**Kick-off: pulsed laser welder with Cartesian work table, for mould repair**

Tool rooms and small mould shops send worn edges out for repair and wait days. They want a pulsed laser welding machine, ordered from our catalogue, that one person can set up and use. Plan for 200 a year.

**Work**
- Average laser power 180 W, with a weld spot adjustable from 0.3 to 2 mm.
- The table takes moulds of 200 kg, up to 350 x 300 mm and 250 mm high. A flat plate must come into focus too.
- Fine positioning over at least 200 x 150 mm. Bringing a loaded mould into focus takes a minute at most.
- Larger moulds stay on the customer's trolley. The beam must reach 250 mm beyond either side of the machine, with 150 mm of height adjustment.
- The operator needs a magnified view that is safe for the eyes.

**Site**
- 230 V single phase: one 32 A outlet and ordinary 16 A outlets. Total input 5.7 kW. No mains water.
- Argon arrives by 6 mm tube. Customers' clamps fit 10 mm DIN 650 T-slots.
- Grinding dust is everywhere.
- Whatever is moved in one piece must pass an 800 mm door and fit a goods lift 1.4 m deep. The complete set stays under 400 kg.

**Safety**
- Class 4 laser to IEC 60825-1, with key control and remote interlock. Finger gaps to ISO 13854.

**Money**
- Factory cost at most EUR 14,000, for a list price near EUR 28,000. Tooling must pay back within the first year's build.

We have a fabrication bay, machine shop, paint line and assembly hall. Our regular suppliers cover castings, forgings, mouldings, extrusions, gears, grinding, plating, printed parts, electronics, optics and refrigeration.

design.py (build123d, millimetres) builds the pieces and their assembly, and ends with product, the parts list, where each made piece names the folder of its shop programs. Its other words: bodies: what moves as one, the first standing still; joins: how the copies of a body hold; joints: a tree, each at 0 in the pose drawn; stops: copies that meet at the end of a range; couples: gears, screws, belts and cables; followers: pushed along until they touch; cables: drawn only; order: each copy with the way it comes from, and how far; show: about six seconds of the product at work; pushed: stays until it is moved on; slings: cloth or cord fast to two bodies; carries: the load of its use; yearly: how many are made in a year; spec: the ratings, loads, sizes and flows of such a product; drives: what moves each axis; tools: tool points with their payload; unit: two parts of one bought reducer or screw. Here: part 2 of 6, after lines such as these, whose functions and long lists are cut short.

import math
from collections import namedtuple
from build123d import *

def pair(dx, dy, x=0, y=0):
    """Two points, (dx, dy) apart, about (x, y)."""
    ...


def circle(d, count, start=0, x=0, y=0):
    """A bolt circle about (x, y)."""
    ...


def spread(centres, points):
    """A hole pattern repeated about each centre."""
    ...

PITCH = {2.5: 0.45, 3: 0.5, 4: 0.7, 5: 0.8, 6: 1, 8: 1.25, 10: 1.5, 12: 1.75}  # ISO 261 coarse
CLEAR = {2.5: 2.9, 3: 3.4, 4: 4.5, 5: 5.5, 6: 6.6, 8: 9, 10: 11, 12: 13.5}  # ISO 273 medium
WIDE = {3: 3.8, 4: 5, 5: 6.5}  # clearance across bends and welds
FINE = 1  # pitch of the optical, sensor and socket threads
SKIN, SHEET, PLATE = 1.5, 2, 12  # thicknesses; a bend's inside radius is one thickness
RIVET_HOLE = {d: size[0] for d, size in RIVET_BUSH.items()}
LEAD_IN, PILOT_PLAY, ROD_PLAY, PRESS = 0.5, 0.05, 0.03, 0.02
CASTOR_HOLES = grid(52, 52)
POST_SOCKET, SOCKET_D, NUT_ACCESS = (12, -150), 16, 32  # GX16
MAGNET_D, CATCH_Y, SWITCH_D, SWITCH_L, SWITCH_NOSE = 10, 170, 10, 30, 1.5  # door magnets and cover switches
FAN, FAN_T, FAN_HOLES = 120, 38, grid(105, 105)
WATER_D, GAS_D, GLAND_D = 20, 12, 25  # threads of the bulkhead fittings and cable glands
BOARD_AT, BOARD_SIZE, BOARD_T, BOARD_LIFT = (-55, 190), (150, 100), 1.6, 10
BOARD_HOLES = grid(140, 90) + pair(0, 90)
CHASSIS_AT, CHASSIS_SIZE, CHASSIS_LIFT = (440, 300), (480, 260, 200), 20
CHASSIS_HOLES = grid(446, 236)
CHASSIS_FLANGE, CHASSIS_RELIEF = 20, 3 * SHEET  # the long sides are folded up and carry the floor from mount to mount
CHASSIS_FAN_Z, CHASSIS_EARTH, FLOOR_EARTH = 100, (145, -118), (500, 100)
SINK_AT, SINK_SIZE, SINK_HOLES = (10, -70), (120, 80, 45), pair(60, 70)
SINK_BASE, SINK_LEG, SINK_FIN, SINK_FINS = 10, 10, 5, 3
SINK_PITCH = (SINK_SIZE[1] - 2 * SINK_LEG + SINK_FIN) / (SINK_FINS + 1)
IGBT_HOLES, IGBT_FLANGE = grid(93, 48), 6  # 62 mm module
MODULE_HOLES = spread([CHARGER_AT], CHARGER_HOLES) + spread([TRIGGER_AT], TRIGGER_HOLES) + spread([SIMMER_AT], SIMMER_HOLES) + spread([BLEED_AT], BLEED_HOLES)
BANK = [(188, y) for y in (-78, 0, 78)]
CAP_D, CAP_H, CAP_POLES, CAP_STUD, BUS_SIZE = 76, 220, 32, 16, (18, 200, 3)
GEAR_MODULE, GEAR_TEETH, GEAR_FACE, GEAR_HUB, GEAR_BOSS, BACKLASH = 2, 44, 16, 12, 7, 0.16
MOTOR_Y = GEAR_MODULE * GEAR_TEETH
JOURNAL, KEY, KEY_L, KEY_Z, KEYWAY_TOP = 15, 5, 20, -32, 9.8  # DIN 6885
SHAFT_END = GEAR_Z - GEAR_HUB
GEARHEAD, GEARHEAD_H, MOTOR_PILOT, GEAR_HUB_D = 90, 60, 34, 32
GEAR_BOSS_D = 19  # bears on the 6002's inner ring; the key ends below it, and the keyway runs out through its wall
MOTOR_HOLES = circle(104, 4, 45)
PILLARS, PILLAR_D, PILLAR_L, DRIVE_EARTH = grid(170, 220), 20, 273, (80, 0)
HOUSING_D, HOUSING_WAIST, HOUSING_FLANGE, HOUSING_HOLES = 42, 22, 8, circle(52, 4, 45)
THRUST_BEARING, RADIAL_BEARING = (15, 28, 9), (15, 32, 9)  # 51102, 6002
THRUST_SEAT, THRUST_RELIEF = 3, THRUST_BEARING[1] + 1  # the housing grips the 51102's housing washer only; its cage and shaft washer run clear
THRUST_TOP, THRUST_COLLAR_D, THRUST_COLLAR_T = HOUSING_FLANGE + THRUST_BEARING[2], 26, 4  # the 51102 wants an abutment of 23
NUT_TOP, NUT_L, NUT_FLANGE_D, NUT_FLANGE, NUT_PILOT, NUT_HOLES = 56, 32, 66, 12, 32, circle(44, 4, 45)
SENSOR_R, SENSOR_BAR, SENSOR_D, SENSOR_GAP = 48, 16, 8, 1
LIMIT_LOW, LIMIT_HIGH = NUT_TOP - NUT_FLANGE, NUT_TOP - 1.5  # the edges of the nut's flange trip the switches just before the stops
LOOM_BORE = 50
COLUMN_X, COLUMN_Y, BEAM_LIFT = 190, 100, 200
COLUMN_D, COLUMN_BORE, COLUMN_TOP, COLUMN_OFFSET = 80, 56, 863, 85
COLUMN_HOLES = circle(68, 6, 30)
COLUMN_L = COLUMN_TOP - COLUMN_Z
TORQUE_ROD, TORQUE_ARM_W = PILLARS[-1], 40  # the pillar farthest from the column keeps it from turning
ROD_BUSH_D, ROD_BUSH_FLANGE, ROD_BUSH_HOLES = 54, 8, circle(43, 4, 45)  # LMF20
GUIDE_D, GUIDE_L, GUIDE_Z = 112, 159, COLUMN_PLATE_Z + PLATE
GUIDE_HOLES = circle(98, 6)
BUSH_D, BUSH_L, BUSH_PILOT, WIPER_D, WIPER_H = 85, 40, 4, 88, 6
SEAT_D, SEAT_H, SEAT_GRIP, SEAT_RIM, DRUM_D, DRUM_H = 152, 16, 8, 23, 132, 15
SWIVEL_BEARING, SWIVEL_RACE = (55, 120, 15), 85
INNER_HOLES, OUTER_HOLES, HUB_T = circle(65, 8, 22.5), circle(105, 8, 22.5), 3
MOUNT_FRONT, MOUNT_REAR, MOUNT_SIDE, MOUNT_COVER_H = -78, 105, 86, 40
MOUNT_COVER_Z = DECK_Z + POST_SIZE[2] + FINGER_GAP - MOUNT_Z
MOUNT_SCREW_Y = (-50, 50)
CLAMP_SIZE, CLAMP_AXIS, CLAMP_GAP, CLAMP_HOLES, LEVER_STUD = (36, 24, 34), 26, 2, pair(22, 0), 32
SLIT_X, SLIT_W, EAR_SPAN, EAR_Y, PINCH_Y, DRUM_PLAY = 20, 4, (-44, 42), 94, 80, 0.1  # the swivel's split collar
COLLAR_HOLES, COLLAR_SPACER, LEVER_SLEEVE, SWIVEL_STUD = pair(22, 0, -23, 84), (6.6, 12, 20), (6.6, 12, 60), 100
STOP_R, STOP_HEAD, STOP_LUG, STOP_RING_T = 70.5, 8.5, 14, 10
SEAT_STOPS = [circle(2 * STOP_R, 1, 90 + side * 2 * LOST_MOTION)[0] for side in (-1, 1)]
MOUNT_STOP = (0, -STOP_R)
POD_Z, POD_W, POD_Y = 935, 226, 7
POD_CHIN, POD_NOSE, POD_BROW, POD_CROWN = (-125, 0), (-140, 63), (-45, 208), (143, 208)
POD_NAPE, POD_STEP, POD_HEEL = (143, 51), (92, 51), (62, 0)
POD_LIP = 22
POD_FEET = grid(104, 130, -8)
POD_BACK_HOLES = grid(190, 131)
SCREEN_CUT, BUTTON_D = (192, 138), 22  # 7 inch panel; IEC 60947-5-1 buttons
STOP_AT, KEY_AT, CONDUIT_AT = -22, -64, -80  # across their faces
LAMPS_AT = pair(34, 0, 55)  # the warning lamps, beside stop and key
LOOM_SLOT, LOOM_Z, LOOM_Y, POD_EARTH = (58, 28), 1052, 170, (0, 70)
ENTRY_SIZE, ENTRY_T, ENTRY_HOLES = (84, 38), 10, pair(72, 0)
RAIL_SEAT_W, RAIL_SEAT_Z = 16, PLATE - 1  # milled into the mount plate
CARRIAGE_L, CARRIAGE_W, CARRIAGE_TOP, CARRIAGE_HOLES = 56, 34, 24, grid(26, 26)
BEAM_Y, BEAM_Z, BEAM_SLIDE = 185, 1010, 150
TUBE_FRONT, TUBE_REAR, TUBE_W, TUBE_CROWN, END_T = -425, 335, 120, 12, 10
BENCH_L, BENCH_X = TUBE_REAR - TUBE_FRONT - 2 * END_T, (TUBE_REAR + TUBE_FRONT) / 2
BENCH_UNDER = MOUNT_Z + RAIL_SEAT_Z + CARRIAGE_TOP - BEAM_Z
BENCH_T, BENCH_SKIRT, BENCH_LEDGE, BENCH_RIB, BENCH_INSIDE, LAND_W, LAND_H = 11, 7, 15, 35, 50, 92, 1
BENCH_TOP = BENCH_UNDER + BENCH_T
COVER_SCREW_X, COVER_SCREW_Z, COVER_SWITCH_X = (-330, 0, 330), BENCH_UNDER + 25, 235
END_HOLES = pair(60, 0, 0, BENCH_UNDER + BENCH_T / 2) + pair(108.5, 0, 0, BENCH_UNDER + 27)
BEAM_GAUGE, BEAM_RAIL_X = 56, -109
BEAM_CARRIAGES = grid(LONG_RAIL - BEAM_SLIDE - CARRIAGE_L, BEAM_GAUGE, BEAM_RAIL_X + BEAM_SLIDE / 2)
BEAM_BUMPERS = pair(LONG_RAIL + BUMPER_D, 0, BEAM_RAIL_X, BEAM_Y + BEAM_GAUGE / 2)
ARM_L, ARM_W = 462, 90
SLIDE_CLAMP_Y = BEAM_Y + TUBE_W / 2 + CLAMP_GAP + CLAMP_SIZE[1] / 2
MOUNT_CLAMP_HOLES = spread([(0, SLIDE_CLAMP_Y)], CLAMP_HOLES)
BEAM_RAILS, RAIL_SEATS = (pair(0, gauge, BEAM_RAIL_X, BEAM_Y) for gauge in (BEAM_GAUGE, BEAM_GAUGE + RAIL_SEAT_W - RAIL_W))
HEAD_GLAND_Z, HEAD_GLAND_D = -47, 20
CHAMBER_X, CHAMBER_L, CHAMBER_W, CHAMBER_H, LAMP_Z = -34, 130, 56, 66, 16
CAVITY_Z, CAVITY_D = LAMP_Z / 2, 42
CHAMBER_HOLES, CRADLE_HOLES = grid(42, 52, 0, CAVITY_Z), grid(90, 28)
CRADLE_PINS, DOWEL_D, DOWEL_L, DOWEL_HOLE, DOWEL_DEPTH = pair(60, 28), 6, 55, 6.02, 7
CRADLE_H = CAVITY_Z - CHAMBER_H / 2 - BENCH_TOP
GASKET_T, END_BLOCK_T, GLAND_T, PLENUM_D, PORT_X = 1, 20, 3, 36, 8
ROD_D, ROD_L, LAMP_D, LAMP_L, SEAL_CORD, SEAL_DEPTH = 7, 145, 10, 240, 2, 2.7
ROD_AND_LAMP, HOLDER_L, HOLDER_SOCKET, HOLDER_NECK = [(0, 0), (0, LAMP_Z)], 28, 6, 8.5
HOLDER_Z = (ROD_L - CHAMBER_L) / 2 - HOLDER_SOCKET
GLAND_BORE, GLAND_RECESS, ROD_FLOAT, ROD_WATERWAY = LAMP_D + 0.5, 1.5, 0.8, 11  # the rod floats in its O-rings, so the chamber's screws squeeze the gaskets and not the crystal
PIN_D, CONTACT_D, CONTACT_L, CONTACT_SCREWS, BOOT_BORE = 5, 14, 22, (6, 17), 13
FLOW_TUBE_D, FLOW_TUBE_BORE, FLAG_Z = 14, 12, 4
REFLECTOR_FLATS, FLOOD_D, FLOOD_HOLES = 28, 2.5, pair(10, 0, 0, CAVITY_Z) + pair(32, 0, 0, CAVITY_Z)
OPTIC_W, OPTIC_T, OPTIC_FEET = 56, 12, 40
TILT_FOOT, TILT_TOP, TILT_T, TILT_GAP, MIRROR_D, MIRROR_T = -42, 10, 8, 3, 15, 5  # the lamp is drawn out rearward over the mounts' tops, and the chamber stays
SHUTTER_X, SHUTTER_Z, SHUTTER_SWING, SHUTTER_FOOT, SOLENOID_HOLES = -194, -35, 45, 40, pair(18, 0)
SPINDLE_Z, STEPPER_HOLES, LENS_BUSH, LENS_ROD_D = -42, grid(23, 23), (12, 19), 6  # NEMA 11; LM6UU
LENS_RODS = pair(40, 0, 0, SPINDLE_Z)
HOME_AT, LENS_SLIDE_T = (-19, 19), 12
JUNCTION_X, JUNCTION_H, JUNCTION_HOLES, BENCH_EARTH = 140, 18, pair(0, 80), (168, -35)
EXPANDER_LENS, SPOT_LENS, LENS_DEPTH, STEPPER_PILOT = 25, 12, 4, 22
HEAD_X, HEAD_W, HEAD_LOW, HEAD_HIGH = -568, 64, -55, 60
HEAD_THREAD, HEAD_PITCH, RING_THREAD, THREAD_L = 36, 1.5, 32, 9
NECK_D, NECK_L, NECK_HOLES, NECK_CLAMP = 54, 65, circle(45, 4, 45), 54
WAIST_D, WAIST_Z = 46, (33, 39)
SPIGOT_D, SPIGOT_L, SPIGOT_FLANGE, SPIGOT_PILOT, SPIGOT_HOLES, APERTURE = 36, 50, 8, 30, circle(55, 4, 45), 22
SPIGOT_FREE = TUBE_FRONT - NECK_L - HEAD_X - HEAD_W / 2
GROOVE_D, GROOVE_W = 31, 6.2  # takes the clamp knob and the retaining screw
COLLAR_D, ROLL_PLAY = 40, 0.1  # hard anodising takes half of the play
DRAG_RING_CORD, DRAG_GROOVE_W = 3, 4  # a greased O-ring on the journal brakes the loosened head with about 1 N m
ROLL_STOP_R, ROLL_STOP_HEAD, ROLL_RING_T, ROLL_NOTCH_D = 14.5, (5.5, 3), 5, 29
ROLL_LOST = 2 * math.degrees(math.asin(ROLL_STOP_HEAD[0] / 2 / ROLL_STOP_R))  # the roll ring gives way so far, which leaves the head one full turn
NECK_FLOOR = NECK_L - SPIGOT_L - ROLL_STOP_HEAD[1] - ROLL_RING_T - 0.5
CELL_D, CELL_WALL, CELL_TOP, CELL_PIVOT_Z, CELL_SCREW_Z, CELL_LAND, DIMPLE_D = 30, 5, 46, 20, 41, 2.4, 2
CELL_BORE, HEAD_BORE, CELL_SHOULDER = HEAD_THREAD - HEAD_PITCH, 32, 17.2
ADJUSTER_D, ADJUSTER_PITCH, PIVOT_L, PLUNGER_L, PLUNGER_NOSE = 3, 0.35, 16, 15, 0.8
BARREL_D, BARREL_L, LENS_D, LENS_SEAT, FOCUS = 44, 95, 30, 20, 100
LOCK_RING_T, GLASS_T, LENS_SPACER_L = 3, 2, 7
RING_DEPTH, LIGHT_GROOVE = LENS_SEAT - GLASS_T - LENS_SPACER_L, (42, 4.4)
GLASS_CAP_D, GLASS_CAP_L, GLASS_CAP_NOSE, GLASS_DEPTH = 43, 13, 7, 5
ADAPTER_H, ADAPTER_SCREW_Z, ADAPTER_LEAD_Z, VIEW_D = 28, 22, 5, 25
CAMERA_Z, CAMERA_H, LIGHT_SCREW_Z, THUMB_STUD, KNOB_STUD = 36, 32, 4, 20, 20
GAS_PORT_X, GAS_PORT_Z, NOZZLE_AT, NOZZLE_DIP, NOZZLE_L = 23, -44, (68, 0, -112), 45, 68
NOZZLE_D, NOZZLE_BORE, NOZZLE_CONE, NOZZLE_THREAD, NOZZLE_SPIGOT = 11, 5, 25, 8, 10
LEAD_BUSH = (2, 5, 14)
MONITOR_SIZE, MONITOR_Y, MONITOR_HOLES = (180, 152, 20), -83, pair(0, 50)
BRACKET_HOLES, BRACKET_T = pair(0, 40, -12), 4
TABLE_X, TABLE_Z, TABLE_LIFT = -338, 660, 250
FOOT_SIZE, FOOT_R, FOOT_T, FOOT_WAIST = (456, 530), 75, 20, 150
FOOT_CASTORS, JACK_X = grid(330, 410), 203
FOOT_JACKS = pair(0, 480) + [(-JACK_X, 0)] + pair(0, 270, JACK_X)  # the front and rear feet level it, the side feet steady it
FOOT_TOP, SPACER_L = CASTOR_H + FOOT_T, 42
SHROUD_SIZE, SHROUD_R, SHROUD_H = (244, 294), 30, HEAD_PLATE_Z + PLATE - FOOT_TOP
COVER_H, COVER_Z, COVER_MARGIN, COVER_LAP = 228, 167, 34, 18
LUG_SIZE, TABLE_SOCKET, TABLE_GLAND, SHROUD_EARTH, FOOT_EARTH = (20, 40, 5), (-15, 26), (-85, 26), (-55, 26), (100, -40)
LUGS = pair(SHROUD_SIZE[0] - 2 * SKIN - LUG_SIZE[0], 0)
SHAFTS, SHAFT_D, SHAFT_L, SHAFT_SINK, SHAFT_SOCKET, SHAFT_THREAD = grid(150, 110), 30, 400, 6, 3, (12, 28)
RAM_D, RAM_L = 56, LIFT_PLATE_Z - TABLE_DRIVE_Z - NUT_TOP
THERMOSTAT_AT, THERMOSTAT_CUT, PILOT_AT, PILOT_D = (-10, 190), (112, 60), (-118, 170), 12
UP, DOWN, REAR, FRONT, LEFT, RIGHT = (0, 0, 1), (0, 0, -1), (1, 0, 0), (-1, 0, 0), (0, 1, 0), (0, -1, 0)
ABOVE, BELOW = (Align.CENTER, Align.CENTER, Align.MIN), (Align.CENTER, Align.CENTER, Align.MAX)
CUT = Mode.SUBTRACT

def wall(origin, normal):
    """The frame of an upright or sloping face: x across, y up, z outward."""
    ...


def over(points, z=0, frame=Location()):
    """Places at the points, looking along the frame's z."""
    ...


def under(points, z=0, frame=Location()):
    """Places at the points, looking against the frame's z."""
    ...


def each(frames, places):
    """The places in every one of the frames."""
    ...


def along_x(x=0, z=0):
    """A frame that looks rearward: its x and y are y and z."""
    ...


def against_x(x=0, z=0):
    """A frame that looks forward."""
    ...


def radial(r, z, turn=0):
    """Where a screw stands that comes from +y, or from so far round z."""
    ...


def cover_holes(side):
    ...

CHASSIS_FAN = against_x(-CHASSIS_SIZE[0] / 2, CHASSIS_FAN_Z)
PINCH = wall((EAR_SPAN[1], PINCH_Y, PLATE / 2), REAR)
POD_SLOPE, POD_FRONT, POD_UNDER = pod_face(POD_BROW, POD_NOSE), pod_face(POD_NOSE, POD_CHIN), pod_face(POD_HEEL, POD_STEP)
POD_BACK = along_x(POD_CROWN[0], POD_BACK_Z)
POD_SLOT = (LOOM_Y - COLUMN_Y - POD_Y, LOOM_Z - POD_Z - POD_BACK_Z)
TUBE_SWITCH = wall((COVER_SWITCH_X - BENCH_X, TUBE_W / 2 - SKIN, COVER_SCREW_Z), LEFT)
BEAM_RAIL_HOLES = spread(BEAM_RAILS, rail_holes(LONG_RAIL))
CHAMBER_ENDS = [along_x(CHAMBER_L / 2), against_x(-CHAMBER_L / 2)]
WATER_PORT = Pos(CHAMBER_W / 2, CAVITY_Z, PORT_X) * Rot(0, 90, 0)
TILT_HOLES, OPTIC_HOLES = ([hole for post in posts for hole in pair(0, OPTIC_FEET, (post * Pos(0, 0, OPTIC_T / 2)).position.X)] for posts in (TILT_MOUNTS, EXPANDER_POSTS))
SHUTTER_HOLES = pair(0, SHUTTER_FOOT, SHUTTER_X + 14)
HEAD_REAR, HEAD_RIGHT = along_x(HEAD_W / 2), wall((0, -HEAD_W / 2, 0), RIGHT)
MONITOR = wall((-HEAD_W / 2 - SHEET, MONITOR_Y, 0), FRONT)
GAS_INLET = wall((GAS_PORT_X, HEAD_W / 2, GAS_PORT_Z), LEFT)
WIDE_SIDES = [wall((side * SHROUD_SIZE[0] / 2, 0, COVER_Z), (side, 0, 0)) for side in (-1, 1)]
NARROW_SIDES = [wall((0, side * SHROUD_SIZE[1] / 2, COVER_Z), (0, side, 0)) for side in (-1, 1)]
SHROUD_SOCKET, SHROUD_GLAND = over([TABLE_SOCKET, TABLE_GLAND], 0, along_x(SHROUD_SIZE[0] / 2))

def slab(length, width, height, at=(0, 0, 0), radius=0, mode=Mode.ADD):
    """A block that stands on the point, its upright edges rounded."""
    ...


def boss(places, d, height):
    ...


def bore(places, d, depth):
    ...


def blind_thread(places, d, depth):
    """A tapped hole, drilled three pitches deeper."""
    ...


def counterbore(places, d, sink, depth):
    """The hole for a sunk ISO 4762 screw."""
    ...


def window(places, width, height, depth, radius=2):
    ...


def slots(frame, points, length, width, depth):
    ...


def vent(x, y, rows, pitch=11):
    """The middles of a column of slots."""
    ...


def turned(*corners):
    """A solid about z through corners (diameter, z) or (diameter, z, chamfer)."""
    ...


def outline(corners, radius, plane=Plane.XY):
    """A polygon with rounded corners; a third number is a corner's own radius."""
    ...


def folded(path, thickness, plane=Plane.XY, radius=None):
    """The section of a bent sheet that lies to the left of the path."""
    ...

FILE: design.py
def make_controller_board():
    with BuildPart() as board:
        slab(*BOARD_SIZE, BOARD_T)
        bore(over(BOARD_HOLES, BOARD_T), 3.2, BOARD_T)
    return board.part


def make_lamp_chassis():
    length, width, height = CHASSIS_SIZE
    side, rim = width / 2 + CHASSIS_RELIEF, CHASSIS_FLANGE - SHEET
    with BuildPart() as chassis:
        extrude(folded([(-length / 2, height), (-length / 2, -SHEET), (length / 2, -SHEET), (length / 2, height)], SHEET, Plane.XZ), width / 2, both=True)
        extrude(folded([(-side, rim), (-side, -SHEET), (side, -SHEET), (side, rim)], SHEET, Plane.YZ), length / 2 - CHASSIS_RELIEF, both=True)
        slots(CHASSIS_FAN, vent(0, 0, 9), 88, 6, SHEET)
        slots(along_x(length / 2, CHASSIS_FAN_Z), vent(-55, 0, 12) + vent(55, 0, 12), 88, 6, SHEET)
        bore(over(FAN_HOLES, 0, CHASSIS_FAN) + over(spread([SINK_AT], SINK_HOLES)), CLEAR[4], SHEET)
        bore(over(CHASSIS_HOLES), CLEAR[5], SHEET)
        bore(over(BANK), 13, SHEET)
        bore(over(MODULE_HOLES), RIVET_HOLE[4], SHEET)
        bore(over([CHASSIS_EARTH]), RIVET_HOLE[5], SHEET)
    return chassis.part


def make_heat_sink():  # an extrusion that stands on its outer legs in the fan's stream
    length, width, height = SINK_SIZE
    with BuildPart() as sink:
        slab(length, width, height)
        with GridLocations(1, SINK_PITCH, 1, SINK_FINS + 1):
            Box(length, SINK_PITCH - SINK_FIN, height - SINK_BASE, align=ABOVE, mode=CUT)
        blind_thread(under(SINK_HOLES), 4, 10)
        bore(over(IGBT_HOLES, height), 6, SINK_BASE)
    return sink.part


def make_bus_bar():
    with BuildPart() as bar:
        slab(*BUS_SIZE, radius=3)
        bore(over([(0, y) for _, y in BANK], BUS_SIZE[2]), 6, BUS_SIZE[2])
    return bar.part


# ======== Screw drives

def make_drive_plate():
    with BuildPart() as plate:
        slab(200, 270, -PLATE, radius=20)
        bore([(0, 0)], HOUSING_D + PILOT_PLAY, PLATE)
        bore([(0, MOTOR_Y)], MOTOR_PILOT + PILOT_PLAY, PLATE)
        bore([(0, -COLUMN_OFFSET)], LOOM_BORE + 4, PLATE)
        bore(SHAFTS, SHAFT_D + 4, PLATE)
        bore(PILLARS, CLEAR[8], PLATE)
        bore([(0, -SENSOR_R), (-SENSOR_R, 0)], CLEAR[6], PLATE)
        bore(HOUSING_HOLES + [DRIVE_EARTH], 5, PLATE)
        bore(spread([(0, MOTOR_Y)], MOTOR_HOLES), 6, PLATE)
    return plate.part


def make_pillar():
    with BuildPart() as pillar:
        boss([(0, 0)], PILLAR_D, PILLAR_L)
        blind_thread(under([(0, 0)]) + over([(0, 0)], PILLAR_L), 8, 20)
    return pillar.part


def make_torque_rod():
    with BuildPart() as rod:
        turned((0, 0), (PILLAR_D, 0, LEAD_IN), (PILLAR_D, PILLAR_L, LEAD_IN), (0, PILLAR_L))
        blind_thread(under([(0, 0)]) + over([(0, 0)], PILLAR_L), 8, 20)
    return rod.part


def make_thrust_collar():  # spreads the screw's shoulder over the thrust bearing's washer
    with BuildPart() as collar:
        turned((JOURNAL + ROD_PLAY, 0), (THRUST_COLLAR_D, 0, LEAD_IN), (THRUST_COLLAR_D, THRUST_COLLAR_T, LEAD_IN), (JOURNAL + ROD_PLAY, THRUST_COLLAR_T))
    return collar.part


def make_loom_sleeve():  # leads the loom through the drive plate and past the gears
    outside, end = LOOM_BORE + 3.8, SHAFT_END
    with BuildPart() as sleeve:
        turned((LOOM_BORE - 1, end, 1), (outside, end, LEAD_IN), (outside, 0), (LOOM_BORE + 12, 0), (LOOM_BORE + 12, 3), (LOOM_BORE - 1, 3, 2))
    return sleeve.part


def make_drive_spacer():
    with BuildPart() as spacer:
        turned((CLEAR[8], 0), (PILLAR_D, 0, LEAD_IN), (PILLAR_D, SPACER_L, LEAD_IN), (CLEAR[8], SPACER_L))
    return spacer.part


def make_bearing_housing():
    (_, thrust_d, thrust_h), (_, radial_d, radial_h) = THRUST_BEARING, RADIAL_BEARING
    thrust_d, radial_d, top, flange_d, waist = thrust_d - PRESS, radial_d - PRESS, HOUSING_FLANGE + thrust_h - 1, 64, HOUSING_WAIST
    with BuildPart() as housing:
        turned((radial_d, -PLATE, LEAD_IN), (HOUSING_D, -PLATE, LEAD_IN), (HOUSING_D, 0), (flange_d, 0, LEAD_IN), (flange_d, HOUSING_FLANGE, LEAD_IN),
               (HOUSING_D - 2, HOUSING_FLANGE), (HOUSING_D - 2, top, LEAD_IN), (THRUST_RELIEF, top, LEAD_IN), (THRUST_RELIEF, HOUSING_FLANGE + THRUST_SEAT + LEAD_IN),
               (thrust_d, HOUSING_FLANGE + THRUST_SEAT), (thrust_d, HOUSING_FLANGE), (waist, HOUSING_FLANGE), (waist, radial_h - PLATE), (radial_d, radial_h - PLATE))
        bore(over(HOUSING_HOLES, HOUSING_FLANGE), CLEAR[5], HOUSING_FLANGE)
    return housing.part


def gear_outline():
    """Involute teeth of 20 degrees, each flank an arc through three of its points."""
    pitch_r, angle = GEAR_MODULE * GEAR_TEETH / 2, math.radians(20)
    radii = (pitch_r - 1.25 * GEAR_MODULE, pitch_r, pitch_r + GEAR_MODULE)

    def flank(tooth, side):
        points = []
        for r in radii:
            pressure = math.acos(pitch_r * math.cos(angle) / r)
            half = (math.pi * GEAR_MODULE - BACKLASH) / (4 * pitch_r) + math.tan(angle) - angle - math.tan(pressure) + pressure
            turn = 2 * math.pi * tooth / GEAR_TEETH + side * half
            points.append((r * math.cos(turn), r * math.sin(turn)))
        return points

    with BuildSketch() as teeth:
        with BuildLine():
            for tooth in range(GEAR_TEETH):
                rise, fall = flank(tooth, -1), flank(tooth, 1)
                ThreePointArc(*rise)
                Line(rise[-1], fall[-1])
                ThreePointArc(*fall[::-1])
                Line(fall[0], flank(tooth + 1, -1)[0])
        make_face()
    return teeth.sketch


def make_gear_blank():
    tip, top = GEAR_MODULE * (GEAR_TEETH + 2), GEAR_FACE + GEAR_BOSS
    with BuildPart() as blank:
        turned((JOURNAL, -GEAR_HUB, LEAD_IN), (GEAR_HUB_D, -GEAR_HUB, LEAD_IN), (GEAR_HUB_D, 0), (tip, 0), (tip, GEAR_FACE), (GEAR_BOSS_D, GEAR_FACE), (GEAR_BOSS_D, top), (JOURNAL, top, LEAD_IN))
        bore([wall((0, GEAR_HUB_D / 2, -GEAR_HUB / 2), LEFT)], 6, GEAR_HUB_D / 2)
    return blank.part


def make_spur_gear():
    with BuildPart() as gear:
        add(make_gear_blank())
        with BuildSketch():
            Circle(MOTOR_Y)
            add(gear_outline(), mode=CUT)
        extrude(amount=GEAR_FACE, mode=CUT)
        slab(KEYWAY_TOP, KEY, GEAR_HUB + GEAR_FACE + GEAR_BOSS, (KEYWAY_TOP / 2, 0, -GEAR_HUB), mode=CUT)
    return gear.part


def sensor_bar(travel):
    with BuildPart() as bar:
        slab(SENSOR_BAR, SENSOR_BAR, NUT_TOP + travel + 8)
        blind_thread(under([(0, 0)]), 6, 15)
        bore([along_x(SENSOR_BAR / 2, z) for z in (LIMIT_LOW, LIMIT_HIGH + travel)], SENSOR_D, SENSOR_BAR)
    return bar.part


def make_table_sensor_bar():
    return sensor_bar(TABLE_LIFT)


def make_beam_sensor_bar():
    return sensor_bar(BEAM_LIFT)


# ======== Beam lift, swivel and pod

def make_nut_plate():  # joins the lift's nut to the column's foot; its arm runs on the torque rod
    (inner, y), (outer, _) = pair(TORQUE_ARM_W, 0, *TORQUE_ROD)
    with BuildPart() as plate:
        boss([(0, 0)], RAM_D, PLATE)
        boss([(0, -COLUMN_OFFSET)], COLUMN_D + 6, PLATE)
        slab(RAM_D, COLUMN_OFFSET, PLATE, (0, -COLUMN_OFFSET / 2, 0))
        extrude(outline([(0, -COLUMN_OFFSET, 0), (30, -COLUMN_OFFSET - 20, 0), (outer, 0), (outer, y, 0), (inner, y, 0), (inner, 0), (0, 0, 0)], 25), PLATE)
        boss([TORQUE_ROD], ROD_BUSH_D + 4, PLATE)
        bore(over([TORQUE_ROD], PLATE), PILLAR_D + 2, PLATE)
        bore([(0, 0, PLATE)], NUT_PILOT + 0.2, PLATE)
        bore([(0, -COLUMN_OFFSET, PLATE)], LOOM_BORE, PLATE)
        bore(over(NUT_HOLES + spread([TORQUE_ROD], ROD_BUSH_HOLES), PLATE), 5, PLATE)
        bore(over(spread([(0, -COLUMN_OFFSET)], COLUMN_HOLES), PLATE), CLEAR[6], PLATE)
    return plate.part


def make_column():
    with BuildPart() as column:
        turned((COLUMN_BORE, 0), (COLUMN_D, 0, LEAD_IN), (COLUMN_D, COLUMN_L, LEAD_IN), (COLUMN_BORE, COLUMN_L))
        blind_thread(under(COLUMN_HOLES) + over(COLUMN_HOLES, COLUMN_L), 6, 15)
    return column.part


def make_column_guide():
    lower, upper, waist = BUSH_L - BUSH_PILOT, GUIDE_L - WIPER_H - BUSH_L, COLUMN_D + 2
    with BuildPart() as guide:
        turned((BUSH_D, 0, LEAD_IN), (GUIDE_D, 0, 1), (GUIDE_D, GUIDE_L, 1), (WIPER_D, GUIDE_L, LEAD_IN), (WIPER_D, GUIDE_L - WIPER_H), (BUSH_D, GUIDE_L - WIPER_H, LEAD_IN),
               (BUSH_D, upper), (waist, upper), (waist, lower), (BUSH_D, lower))
        blind_thread(under(GUIDE_HOLES), 6, 15)
    return guide.part


def make_swivel_seat():  # its foot is the swivel's brake drum
    outer, rim, pilot, relief = SWIVEL_BEARING[1] + PILOT_PLAY, SEAT_RIM, COLUMN_BORE - 0.5, SWIVEL_RACE + 4
    with BuildPart() as seat:
        turned((LOOM_BORE, -4, LEAD_IN), (pilot, -4, LEAD_IN), (pilot, 0), (DRUM_D, 0, LEAD_IN), (DRUM_D, DRUM_H), (SEAT_D, DRUM_H, LEAD_IN), (SEAT_D, rim, LEAD_IN),
               (outer, rim, LEAD_IN), (outer, SEAT_H), (relief, SEAT_H), (relief, SEAT_H - 1), (LOOM_BORE, SEAT_H - 1, LEAD_IN))
        counterbore(over(COLUMN_HOLES, SEAT_H - 1), 6, SEAT_H - 1 - SEAT_GRIP, SEAT_H - 1)
        bore(over(OUTER_HOLES, SEAT_H), 5, SEAT_H)
        bore(over(SEAT_STOPS, rim), 5, rim - DRUM_H)
    return seat.part


def make_collar_blank():
    front, rear = EAR_SPAN
    with BuildPart() as blank:
        boss([(0, 0)], SEAT_D, PLATE)
        slab(rear - front, EAR_Y, PLATE, ((front + rear) / 2, EAR_Y / 2, 0), 4)
        bore([(0, 0, PLATE)], DRUM_D + DRUM_PLAY, PLATE)
        bore(over(COLLAR_HOLES, PLATE), 6, PLATE)
        blind_thread([PINCH], 6, SWIVEL_STUD - LEVER_SLEEVE[2] + 3)
        bore([PINCH], CLEAR[6], rear - SLIT_X)
    return blank.part


def make_swivel_collar():  # hangs under the mount plate; the lever draws it shut round the drum
    with BuildPart() as collar:
        add(make_collar_blank())
        slab(SLIT_W, EAR_Y, PLATE, (SLIT_X, EAR_Y / 2, 0), mode=CUT)
    return collar.part


def make_stop_ring():  # a screw head under the mount plate pushes its lug against one of two on the seat
    inside = SWIVEL_BEARING[1] / 2 + 0.4
    with BuildPart() as ring:
        with BuildSketch():
            Circle(inside + 5)
            Rectangle(STOP_LUG, SEAT_D / 2 - 0.5, align=(Align.CENTER, Align.MIN))
            Circle(inside, mode=CUT)
        extrude(amount=STOP_RING_T)
    return ring.part


def make_swivel_hub():  # centres the mount plate on the bearing's inner ring
    pilot, flange = SWIVEL_BEARING[0] - PILOT_PLAY, SWIVEL_RACE - 5
    with BuildPart() as hub:
        turned((LOOM_BORE, -8, LEAD_IN), (pilot, -8, LEAD_IN), (pilot, 0), (flange, 0), (flange, HUB_T), (pilot, HUB_T), (pilot, HUB_T + 8, LEAD_IN), (LOOM_BORE, HUB_T + 8, LEAD_IN))
        bore(over(INNER_HOLES, HUB_T), CLEAR[5], HUB_T)
    return hub.part


def mount_cover_seats(out=0):
    return [wall((x + way[0] * out, y, PLATE / 2), way) for x, way in ((MOUNT_FRONT, FRONT), (MOUNT_REAR, REAR)) for y in MOUNT_SCREW_Y]


def make_mount_plate():  # each rail lies against the inner shoulder of its seat
    (front, near), (rear, far) = pair(ARM_L, ARM_W, BEAM_RAIL_X, BEAM_Y)
    ear, tip = CLAMP_SIZE[0] / 2 + 6, SLIDE_CLAMP_Y + 16
    with BuildPart() as plate:
        extrude(outline([(MOUNT_FRONT, -MOUNT_SIDE), (MOUNT_REAR, -MOUNT_SIDE), (MOUNT_REAR, near), (rear, near), (rear, far), (ear, far), (ear, tip), (-ear, tip), (-ear, far),
                         (front, far), (front, near), (MOUNT_FRONT, near, 25)], 6), PLATE)
        for x, y in RAIL_SEATS:
            slab(ARM_L, RAIL_SEAT_W, PLATE, (x, y, RAIL_SEAT_Z), mode=CUT)
        bore([(0, 0, PLATE)], SWIVEL_BEARING[0] + 0.4, PLATE)
        bore(over(INNER_HOLES, PLATE), CLEAR[5], PLATE)
        bore(over(MOUNT_CLAMP_HOLES + COLLAR_HOLES, PLATE), CLEAR[6], PLATE)
        bore(over(spread([(CHAMBER_X, BEAM_Y)], CRADLE_HOLES), PLATE), 11, PLATE)  # the chamber's screws come out through these when the rod is changed
        bore(over(BEAM_RAIL_HOLES, PLATE), 4, PLATE)
        bore(over(POD_FEET + BEAM_BUMPERS + [MOUNT_STOP], PLATE), 5, PLATE)
        blind_thread(mount_cover_seats(), 4, 8)
    return plate.part


def mount_skirt(thickness, z, lip=0):
    """The plan of the mount's cover, or of what grips it with a lip inside; open toward the tube."""
    out = thickness - lip
    front, rear, side = MOUNT_FRONT - out, MOUNT_REAR + out, MOUNT_SIDE + out + 0.5
    return folded([(front, MOUNT_SIDE), (front, -side), (rear, -side), (rear, MOUNT_SCREW_Y[1] + 8)], thickness, Plane.XY.offset(z), SKIN - lip)


def make_mount_cover():
    with BuildPart() as cover:
        extrude(mount_skirt(SKIN, MOUNT_COVER_Z), MOUNT_COVER_H)
        bore(mount_cover_seats(SKIN), WIDE[4], SKIN)
    return cover.part


def make_clamp_block():
    with BuildPart() as block:
        slab(*CLAMP_SIZE)
        blind_thread(under(CLAMP_HOLES), 6, 15)
        bore([wall((0, CLAMP_SIZE[1] / 2, CLAMP_AXIS), LEFT)], 6, CLAMP_SIZE[1])
    return block.part


def make_pod_face():
    with BuildPart() as face:
        path = [(POD_CROWN[0], POD_CROWN[1] - POD_LIP), POD_CROWN, POD_BROW, POD_NOSE, POD_CHIN, (POD_CHIN[0] + POD_LIP, 0)]
        extrude(folded(path, SHEET, Plane.XZ), POD_W / 2 - SHEET, both=True)
        window([POD_SLOPE], *SCREEN_CUT, SHEET, 1)
        bore(over([(STOP_AT, 0), (KEY_AT, 0)], 0, POD_FRONT), BUTTON_D + 0.3, SHEET)
        bore(over(LAMPS_AT, 0, POD_FRONT), PILOT_D + 0.3, SHEET)
        bore(over(POD_BACK_HOLES[1::2], 0, POD_BACK), RIVET_HOLE[4], SHEET)
    return face.part


def make_pod_floor():
    with BuildPart() as floor:
        path = [(POD_CHIN[0] + POD_LIP, 0), POD_HEEL, POD_STEP, POD_NAPE, (POD_NAPE[0], POD_NAPE[1] + POD_LIP)]
        extrude(folded(path, SHEET, Plane.XZ), POD_W / 2 - SHEET, both=True)
        bore([(0, -POD_Y, SHEET)], LOOM_BORE + 20, SHEET)
        bore(over(POD_FEET, SHEET, Pos(0, -POD_Y)), CLEAR[5], SHEET)
        bore(over([(CONDUIT_AT, 0)], 0, POD_UNDER), GLAND_D + 0.3, SHEET)
        bore(over(POD_BACK_HOLES[::2], 0, POD_BACK), RIVET_HOLE[4], SHEET)
    return floor.part


def make_pod_side():
    with BuildPart() as side:
        extrude(outline([POD_CHIN, POD_HEEL, (*POD_STEP, SHEET), POD_NAPE, POD_CROWN, POD_BROW, POD_NOSE], 2 * SHEET), SHEET)
    return side.part


def make_pod_back():
    with BuildPart() as back:
        slab(POD_W - 2 * SHEET, POD_CROWN[1] - POD_NAPE[1] - 4 * SHEET, SKIN, radius=3)
        bore(over(POD_BACK_HOLES, SKIN), WIDE[4], SKIN)
        slots(Pos(0, 0, SKIN), [POD_SLOT], *LOOM_SLOT, SKIN)
        bore(over(spread([POD_SLOT], ENTRY_HOLES), SKIN), CLEAR[4], SKIN)
    return back.part


# ======== Beam unit

def make_optical_bench():  # an extruded channel with a milled land for the carriages; z from the beam
    side, skirt = TUBE_W / 2, TUBE_W / 2 - 6
    half = [(LAND_W / 2, 0, 0), (LAND_W / 2, LAND_H, 0), (skirt, LAND_H), (skirt, -BENCH_SKIRT), (side, -BENCH_SKIRT), (side, BENCH_LEDGE), (side - SKIN, BENCH_LEDGE),
            (side - SKIN, BENCH_RIB), (BENCH_INSIDE, BENCH_RIB), (BENCH_INSIDE, BENCH_T)]
    floor = Pos(-BENCH_X, 0, BENCH_TOP)
    with BuildPart() as bench:
        extrude(outline(half + [(-y, *rest) for y, *rest in half[::-1]], 0.5, Plane(along_x(0, BENCH_UNDER))), BENCH_L / 2, both=True)
        bore(over(spread(BEAM_CARRIAGES, CARRIAGE_HOLES) + TILT_HOLES + OPTIC_HOLES, 0, floor), CLEAR[4], BENCH_T)
        bore(over(spread([(CHAMBER_X, 0)], CRADLE_HOLES), 0, floor), CLEAR[5], BENCH_T)
        bore(over(SHUTTER_HOLES + spread([(JUNCTION_X, 0)], JUNCTION_HOLES), 0, floor), 4, BENCH_T)
        bore(over([BENCH_EARTH], 0, floor), 5, BENCH_T)
        bore(over(spread([(CHAMBER_X, 0)], CRADLE_PINS), 0, floor), DOWEL_HOLE, DOWEL_DEPTH)
        bore([TUBE_SWITCH], SWITCH_D, side - SKIN - BENCH_INSIDE)  # M10 x 1
        bore(cover_seats(-SKIN), 4, side - SKIN - BENCH_INSIDE)
        blind_thread(each([along_x(BENCH_L / 2), against_x(-BENCH_L / 2)], over(END_HOLES)), 4, 12)
    return bench.part


def cover_seats(out=0):
    return [wall((x, side * (TUBE_W / 2 + out), COVER_SCREW_Z), (0, side, 0)) for side in (-1, 1) for x in COVER_SCREW_X]


def arch(plane, width, foot):
    """The tube's outline: upright sides from foot, and a half round top."""
    with BuildSketch(plane) as shape:
        with BuildLine():
            Polyline((-width / 2, TUBE_CROWN), (-width / 2, foot), (width / 2, foot), (width / 2, TUBE_CROWN))
            CenterArc((0, TUBE_CROWN), width / 2, 0, 180)
        make_face()
    return shape.sketch


def make_tube_cover():
    foot = BENCH_UNDER + BENCH_LEDGE + 0.5
    with BuildPart() as cover:
        extrude(arch(Plane.YZ, TUBE_W, foot), BENCH_L / 2 - 0.5, both=True)
        extrude(arch(Plane.YZ, TUBE_W - 2 * SKIN, foot), BENCH_L / 2, both=True, mode=CUT)
        bore(cover_seats(), WIDE[4], SKIN)
    return cover.part


def end_plate_blank():
    extrude(arch(Plane.XY, TUBE_W, BENCH_UNDER - BENCH_SKIRT), END_T)
    bore(over(END_HOLES, END_T), CLEAR[4], END_T)


def make_front_plate():
    with BuildPart() as plate:
        end_plate_blank()
        bore([(0, 0, END_T)], SPIGOT_PILOT + PILOT_PLAY, END_T)
        bore(over(NECK_HOLES, END_T), CLEAR[4], END_T)
        bore([(0, HEAD_GLAND_Z, END_T)], HEAD_GLAND_D, END_T)  # M20 x 1.5
    return plate.part


def make_rear_plate():
    with BuildPart() as plate:
        end_plate_blank()
        slots(Pos(0, 0, END_T), [(0, LOOM_Z - BEAM_Z)], *LOOM_SLOT, END_T)
        bore(over(spread([(0, LOOM_Z - BEAM_Z)], ENTRY_HOLES), END_T), CLEAR[4], END_T)
    return plate.part


def make_chamber_body():
    with BuildPart() as body:
        slab(CHAMBER_L, CHAMBER_W, CHAMBER_H, (0, 0, CAVITY_Z - CHAMBER_H / 2))
        bore([along_x(CHAMBER_L / 2, CAVITY_Z)], CAVITY_D, CHAMBER_L)
        blind_thread(each(CHAMBER_ENDS, over(CHAMBER_HOLES)), 4, 8)
        blind_thread(under(CRADLE_HOLES, CAVITY_Z - CHAMBER_H / 2), 5, 10)
        bore(under(CRADLE_PINS, CAVITY_Z - CHAMBER_H / 2), DOWEL_HOLE, DOWEL_DEPTH)
    return body.part


def make_chamber_cradle():  # lifts the chamber to the beam
    with BuildPart() as cradle:
        slab(CHAMBER_L - 24, CHAMBER_W, CRADLE_H, radius=4)
        bore(over(CRADLE_HOLES, CRADLE_H), CLEAR[6], CRADLE_H)
        bore(over(CRADLE_PINS, CRADLE_H), DOWEL_HOLE, CRADLE_H)
    return cradle.part


def chamber_layer(thickness):
    slab(CHAMBER_W, CHAMBER_H, thickness, (0, CAVITY_Z, 0), 2)
    bore(over(CHAMBER_HOLES, thickness), CLEAR[4], thickness)


def make_chamber_gasket():  # shares out the water: most to lamp and rod, a seventh in and round the reflector
    with BuildPart() as gasket:
        chamber_layer(GASKET_T)
        bore([(0, 0, GASKET_T)], ROD_WATERWAY, GASKET_T)
        bore([(0, LAMP_Z, GASKET_T)], FLOW_TUBE_BORE, GASKET_T)
        bore(over(FLOOD_HOLES, GASKET_T), FLOOD_D, GASKET_T)
    return gasket.part


def make_end_block():  # leads the water into both flow tubes
    with BuildPart() as block:
        chamber_layer(END_BLOCK_T)
        bore(under([(0, CAVITY_Z)]), PLENUM_D, END_BLOCK_T - 6)
        bore(over(ROD_AND_LAMP, END_BLOCK_T), LAMP_D + 0.2, END_BLOCK_T)
        bore(over(ROD_AND_LAMP, END_BLOCK_T), LAMP_D + 1.6 * SEAL_CORD, SEAL_DEPTH)
        bore([WATER_PORT], 10, CHAMBER_W / 2)  # M10 x 1
    return block.part


def make_gland_plate():
    with BuildPart() as plate:
        chamber_layer(GLAND_T)
        bore([(0, 0, GLAND_T)], HOLDER_NECK + 0.4, GLAND_T)
        bore(under([(0, 0)]), GLAND_BORE, GLAND_RECESS)
        bore([(0, LAMP_Z, GLAND_T)], GLAND_BORE, GLAND_T)
    return plate.part


def make_rod_holder():
    shoulder = GASKET_T + END_BLOCK_T + GLAND_RECESS - ROD_FLOAT - HOLDER_Z
    with BuildPart() as holder:
        turned((ROD_D + 0.1, 0), (LAMP_D, 0, 0.3), (LAMP_D, shoulder, 0.2), (HOLDER_NECK, shoulder), (HOLDER_NECK, HOLDER_L, 0.3), (ROD_D - 0.6, HOLDER_L), (ROD_D - 0.6, HOLDER_SOCKET),
               (ROD_D + 0.1, HOLDER_SOCKET))
    return holder.part


def make_lamp_contact():  # one screw grips the lamp's pin, the other the lead
    with BuildPart() as contact:
        turned((PIN_D + 0.1, 0), (CONTACT_D, 0, LEAD_IN), (CONTACT_D, CONTACT_L, LEAD_IN), (PIN_D + 0.1, CONTACT_L))
        bore([wall((0, CONTACT_D / 2, z), LEFT) for z in CONTACT_SCREWS], 3, CONTACT_D / 2)
    return contact.part


def optic_feet(y):
    """Where two screws enter an upright plate from below: y up, z along the beam."""
    return [wall((x, y, OPTIC_T / 2), RIGHT) for x, _ in pair(OPTIC_FEET, 0)]


def make_optic_post():  # lifts a mirror mount to the beam
    height = TILT_FOOT - BENCH_TOP
    with BuildPart() as post:
        slab(OPTIC_W, height, OPTIC_T, (0, BENCH_TOP + height / 2, 0))
        bore(optic_feet(BENCH_TOP), CLEAR[4], height)
    return post.part


def make_shutter_bracket():
    with BuildPart() as bracket:
        extrude(folded([(0, SHUTTER_Z + 16), (0, BENCH_TOP), (22, BENCH_TOP)], SHEET, Plane.XZ), SHUTTER_FOOT / 2 + 7, both=True)
        bore([against_x(0, SHUTTER_Z)], 8, SHEET)
        bore(over(SOLENOID_HOLES, 0, against_x(0, SHUTTER_Z)), CLEAR[3], SHEET)
        bore(over(SHUTTER_HOLES, BENCH_TOP + SHEET, Pos(-SHUTTER_X, 0)), CLEAR[4], SHEET)
    return bracket.part


def make_shutter_flag():
    with BuildPart() as flag:
        with BuildSketch():
            SlotCenterPoint((0, -SHUTTER_Z / 2), (0, 0), 12)
            with Locations((0, -SHUTTER_Z)):
                Circle(9)
        extrude(amount=SKIN)
        with BuildSketch():  # two flats carry the torque
            Circle(2.1)
            Rectangle(3.2, 5, mode=Mode.INTERSECT)
        extrude(amount=SKIN, mode=CUT)
    return flag.part

def make_expander_post():  # the rear one carries the stepper, the front one the fixed lens
    height = OPTIC_W / 2 - BENCH_TOP
    with BuildPart() as post:
        slab(OPTIC_W, height, OPTIC_T, (0, BENCH_TOP + height / 2, 0), 2)
        blind_thread(optic_feet(BENCH_TOP), 4, 11)
        bore([(0, 0, OPTIC_T)], EXPANDER_LENS - 3, OPTIC_T)
        bore([(0, 0, OPTIC_T)], EXPANDER_LENS + 0.1, LENS_DEPTH)
        bore([(0, SPINDLE_Z, OPTIC_T)], STEPPER_PILOT + 0.1, OPTIC_T)
        bore(over(spread([(0, SPINDLE_Z)], STEPPER_HOLES), OPTIC_T), CLEAR[2.5], OPTIC_T)
        bore(over(LENS_RODS, OPTIC_T), LENS_ROD_D - PRESS, OPTIC_T)
        bore(over([HOME_AT], OPTIC_T), SENSOR_D, OPTIC_T)
    return post.part


def make_lens_slide():  # the spindle pushes it midway between its two ball bushes
    with BuildPart() as slide:
        slab(OPTIC_W + 4, 76, LENS_SLIDE_T, (0, -14, 0), 4)
        bore([(0, 0, LENS_SLIDE_T)], SPOT_LENS - 2, LENS_SLIDE_T)
        bore([(0, 0, LENS_SLIDE_T)], SPOT_LENS + 0.1, LENS_DEPTH)
        bore([(0, SPINDLE_Z, LENS_SLIDE_T)], 5, LENS_SLIDE_T)
        bore(over(LENS_RODS, LENS_SLIDE_T), LENS_BUSH[0] + ROD_PLAY, LENS_SLIDE_T)
    return slide.part


# ======== Head

def groove(outside, root, start, end):
    """Corners of a groove in a turned face."""
    return [(outside, start), (root, start), (root, end), (outside, end)]


def make_neck():
    with BuildPart() as neck:
        turned((APERTURE, -4), (SPIGOT_PILOT, -4, LEAD_IN), (SPIGOT_PILOT, 0), (NECK_D, 0, LEAD_IN), *groove(NECK_D, WAIST_D, *WAIST_Z), (NECK_D, NECK_L, LEAD_IN), (SPIGOT_D, NECK_L, 1),
               (SPIGOT_D, NECK_FLOOR), (APERTURE, NECK_FLOOR))
        blind_thread(under(NECK_HOLES), 4, 8)
        bore([radial(NECK_D / 2, NECK_CLAMP)], 6, NECK_D)
        bore([radial(NECK_D / 2, NECK_FLOOR + ROLL_RING_T / 2, 180)], 4, NECK_D / 2)
    return neck.part


def make_roll_ring():  # the spigot's stop screw pushes the ring's, until the notch ends on a screw in the neck
    with BuildPart() as ring:
        with BuildSketch():
            Circle(SPIGOT_D / 2 - 0.2)
            Polygon((0, 0), *[circle(2 * SPIGOT_D, 1, side * ROLL_LOST - 90)[0] for side in (-1, 1)], align=None, mode=CUT)
            for side in (-1, 1):
                Rectangle(4, SPIGOT_D, side * ROLL_LOST, align=(Align.CENTER, Align.MAX), mode=CUT)
            Circle(ROLL_NOTCH_D / 2)
            Circle(APERTURE / 2, mode=CUT)
        extrude(amount=ROLL_RING_T)
        bore([(0, ROLL_STOP_R, ROLL_RING_T)], 3, ROLL_RING_T)
    return ring.part


def make_head_spigot():
    journal, end, clamp, drag = SPIGOT_D - ROLL_PLAY, SPIGOT_FREE + SPIGOT_L, SPIGOT_FREE + NECK_L - NECK_CLAMP, SPIGOT_FREE + SPIGOT_L / 2
    with BuildPart() as spigot:
        turned((APERTURE, -4), (SPIGOT_PILOT, -4, LEAD_IN), (SPIGOT_PILOT, 0), (HEAD_W, 0, LEAD_IN), (HEAD_W, SPIGOT_FLANGE, LEAD_IN), (46, SPIGOT_FLANGE), (46, SPIGOT_FREE - 10, 1),
               (COLLAR_D, SPIGOT_FREE - 10), (COLLAR_D, SPIGOT_FREE), (journal, SPIGOT_FREE), *groove(journal, GROOVE_D, clamp - GROOVE_W / 2, clamp + GROOVE_W / 2),
               *groove(journal, GROOVE_D, drag - DRAG_GROOVE_W / 2, drag + DRAG_GROOVE_W / 2), (journal, end, 1), (APERTURE, end))
        bore(over(SPIGOT_HOLES, SPIGOT_FLANGE), CLEAR[4], SPIGOT_FLANGE)
        blind_thread([(0, -ROLL_STOP_R, end)], 3, 6)
    return spigot.part


def make_head_block():
    with BuildPart() as block:
        slab(HEAD_W, HEAD_W, HEAD_HIGH - HEAD_LOW, (0, 0, HEAD_LOW))
        bore([(0, 0, HEAD_HIGH)], HEAD_BORE, HEAD_HIGH - HEAD_LOW)
        bore([(0, 0, HEAD_HIGH)], CELL_BORE, HEAD_HIGH - CELL_SHOULDER)
        bore(under([(0, 0)], HEAD_LOW), CELL_BORE, THREAD_L + 7)
        bore(over([(0, 0)], HEAD_HIGH) + under([(0, 0)], HEAD_LOW), HEAD_THREAD, THREAD_L + 3)  # M36 x 1.5
        bore([HEAD_REAR], APERTURE, HEAD_W / 2)
        bore([HEAD_REAR], SPIGOT_PILOT + PILOT_PLAY, 5)
        blind_thread(over(SPIGOT_HOLES, 0, HEAD_REAR), 4, 10)
        blind_thread(over([(0, GAS_PORT_Z)], 0, HEAD_REAR), 6, 6.5)
        bore([GAS_INLET], 5 - PITCH[5], HEAD_W / 2 + 1)  # leads the gas to the jointed hose
        bore([GAS_INLET], 5, 7)
        blind_thread(over(BRACKET_HOLES, 0, HEAD_RIGHT), 4, 10)
        bore([radial(HEAD_W / 2, CELL_SCREW_Z, turn) for turn in (0, -90)], ADJUSTER_D, HEAD_W / 2)  # M3 x 0.35
        bore([radial(HEAD_W / 2, CELL_SCREW_Z, turn) for turn in (180, 90)] + [radial(HEAD_W / 2, CELL_PIVOT_Z)], 4, HEAD_W / 2)
    return block.part


def make_cell_blank():
    inside, land, foot = CELL_D - 2 * CELL_WALL, CELL_BORE - PILOT_PLAY, -CELL_D / 2 - 1
    low, high, flare = CELL_PIVOT_Z - CELL_LAND / 2, CELL_PIVOT_Z + CELL_LAND / 2, (land - CELL_D) / 2
    with BuildPart() as blank:
        turned((inside, foot), (CELL_D, foot), (CELL_D, low - flare), (land, low), (land, high), (CELL_D, high + flare), (CELL_D, CELL_TOP, LEAD_IN), (inside, CELL_TOP))
        bore([radial(land / 2, CELL_PIVOT_Z)], DIMPLE_D, land / 2)
    return blank.part


def make_mirror_cell():  # rocks on its narrow land over the block's shoulder, keyed by a cone point; two adjusters tilt it against two plungers
    with BuildPart() as cell:
        add(make_cell_blank())
        split(bisect_by=Plane((0, 0, 0), z_dir=(-1, 0, 1)))
    return cell.part


def threaded_nose(way):
    """Corners of an M36 x 1.5 nose with its relief, from its tip to the shoulder on z = 0."""
    root, relief = HEAD_THREAD - 1.6 * HEAD_PITCH, 2 * HEAD_PITCH
    return [(HEAD_THREAD, way * THREAD_L, 0.7), (HEAD_THREAD, way * relief), (root, way * relief), (root, 0)]


def make_lens_barrel():
    end, core, (root, width) = -BARREL_L, RING_THREAD - FINE, LIGHT_GROOVE
    with BuildPart() as barrel:
        turned((LENS_D - 4, THREAD_L), *threaded_nose(1), (BARREL_D, 0, LEAD_IN), *groove(BARREL_D, root, end + LIGHT_SCREW_Z + width / 2, end + LIGHT_SCREW_Z - width / 2), (BARREL_D, end, LEAD_IN),
               (RING_THREAD, end), (RING_THREAD, end + RING_DEPTH), (core, end + RING_DEPTH), (core, end + RING_DEPTH + 3), (LENS_D + 0.2, end + RING_DEPTH + 3), (LENS_D + 0.2, end + LENS_SEAT),
               (LENS_D - 4, end + LENS_SEAT))
    return barrel.part


def make_glass_cap():  # knurled; it comes off by hand with the spatter glass, and the lens stays behind its own ring
    end, seat, root, core = -GLASS_CAP_L, GLASS_DEPTH - GLASS_CAP_L, RING_THREAD - 1.6 * FINE, RING_THREAD - FINE
    with BuildPart() as cap:
        turned((LENS_D - 4, GLASS_CAP_NOSE), (RING_THREAD, GLASS_CAP_NOSE, LEAD_IN), (RING_THREAD, 2 * FINE), (root, 2 * FINE), (root, 0), (GLASS_CAP_D, 0, LEAD_IN), (GLASS_CAP_D, end, LEAD_IN),
               (RING_THREAD, end), (RING_THREAD, seat), (core, seat), (core, seat + GLASS_T), (LENS_D - 4, seat + GLASS_T))
    return cap.part


def make_lens_spacer():
    with BuildPart() as spacer:
        turned((LENS_D - 4, 0), (LENS_D, 0, 0.3), (LENS_D, LENS_SPACER_L, 0.3), (LENS_D - 4, LENS_SPACER_L))
    return spacer.part


def make_camera_adapter():
    seat = VIEW_D + 0.1
    with BuildPart() as adapter:
        turned((seat, -THREAD_L, LEAD_IN), *threaded_nose(-1), (BARREL_D, 0, LEAD_IN), (BARREL_D, 10), (36, 16), (36, ADAPTER_H, LEAD_IN), (seat, ADAPTER_H, LEAD_IN),
               (seat, ADAPTER_H - 12), (VIEW_D - 5, ADAPTER_H - 12), (VIEW_D - 5, 0), (seat, 0))
        bore([along_x(18, ADAPTER_SCREW_Z)], 4, 18)
        bore([along_x(BARREL_D / 2, ADAPTER_LEAD_Z)], LEAD_BUSH[1], BARREL_D / 2)
    return adapter.part


def make_gas_nozzle():
    root = NOZZLE_THREAD - 1.5 * FINE
    with BuildPart() as nozzle:
        turned((NOZZLE_BORE, -NOZZLE_SPIGOT), (NOZZLE_THREAD, -NOZZLE_SPIGOT, LEAD_IN), (NOZZLE_THREAD, -2 * FINE), (root, -2 * FINE), (root, 0),  # M8 x 1
               (NOZZLE_D, 0, LEAD_IN), (NOZZLE_D, NOZZLE_L - NOZZLE_CONE), (NOZZLE_BORE + 2, NOZZLE_L), (NOZZLE_BORE, NOZZLE_L))
    return nozzle.part


def make_monitor_bracket():
    back, side = -HEAD_W / 2 - SHEET, -HEAD_W / 2
    with BuildPart() as bracket:
        extrude(folded([(-4, side), (back, side), (back, MONITOR_Y - 12)], BRACKET_T), 35, both=True)
        bore(under(BRACKET_HOLES, 0, HEAD_RIGHT) + over(MONITOR_HOLES, 0, MONITOR), CLEAR[4], BRACKET_T)
    return bracket.part


# ======== Table

def make_table_foot():
    x, y = FOOT_SIZE[0] / 2, FOOT_SIZE[1] / 2
    half = [(-x, -y, FOOT_R), (x, -y, FOOT_R), (x, -75, 50), (FOOT_WAIST, -40, 30)]
    with BuildPart() as foot:
        extrude(outline(half + [(u, -v, r) for u, v, r in half[::-1]], 0), FOOT_T)
        window([Pos(0, 0, FOOT_T)], 130, 230, FOOT_T, 30)  # the gears are greased through it
        bore(over(PILLARS, FOOT_T), CLEAR[8], FOOT_T)
        bore(over(LUGS, FOOT_T), WIDE[5], FOOT_T)
        bore(over(FOOT_JACKS, FOOT_T), 12, FOOT_T)
        blind_thread(over([FOOT_EARTH], FOOT_T), 5, 10)
        blind_thread(under(spread(FOOT_CASTORS, CASTOR_HOLES)), 8, 11)
    return foot.part


def make_shroud():
    x, y = SHROUD_SIZE[0] / 2, SHROUD_SIZE[1] / 2
    seam = y - SHROUD_R - 3
    with BuildPart() as shroud:
        extrude(folded([(x, seam + 0.2), (x, y), (-x, y), (-x, -y), (x, -y), (x, seam - 0.2)], SKIN, radius=SHROUD_R - SKIN), SHROUD_H)
        for sides, side in ((NARROW_SIDES, SHROUD_SIZE[0]), (WIDE_SIDES, SHROUD_SIZE[1])):
            window(sides, side - 2 * (COVER_MARGIN + COVER_LAP), COVER_H - 2 * COVER_LAP, SKIN, 8)
            bore(each(sides, over(cover_holes(side))), RIVET_HOLE[3], SKIN)
        bore([SHROUD_SOCKET, SHROUD_GLAND], SOCKET_D + 0.3, SKIN)
    return shroud.part


def make_shroud_lug():
    with BuildPart() as lug:
        slab(*LUG_SIZE)
        bore([(0, 0, LUG_SIZE[2])], 5, LUG_SIZE[2])
    return lug.part


def shroud_cover(side):
    with BuildPart() as cover:
        slab(side - 2 * COVER_MARGIN, COVER_H, SKIN, radius=3)
        bore(over(cover_holes(side), SKIN), CLEAR[3], SKIN)
    return cover.part


def make_narrow_cover():
    return shroud_cover(SHROUD_SIZE[0])


def make_wide_cover():
    return shroud_cover(SHROUD_SIZE[1])
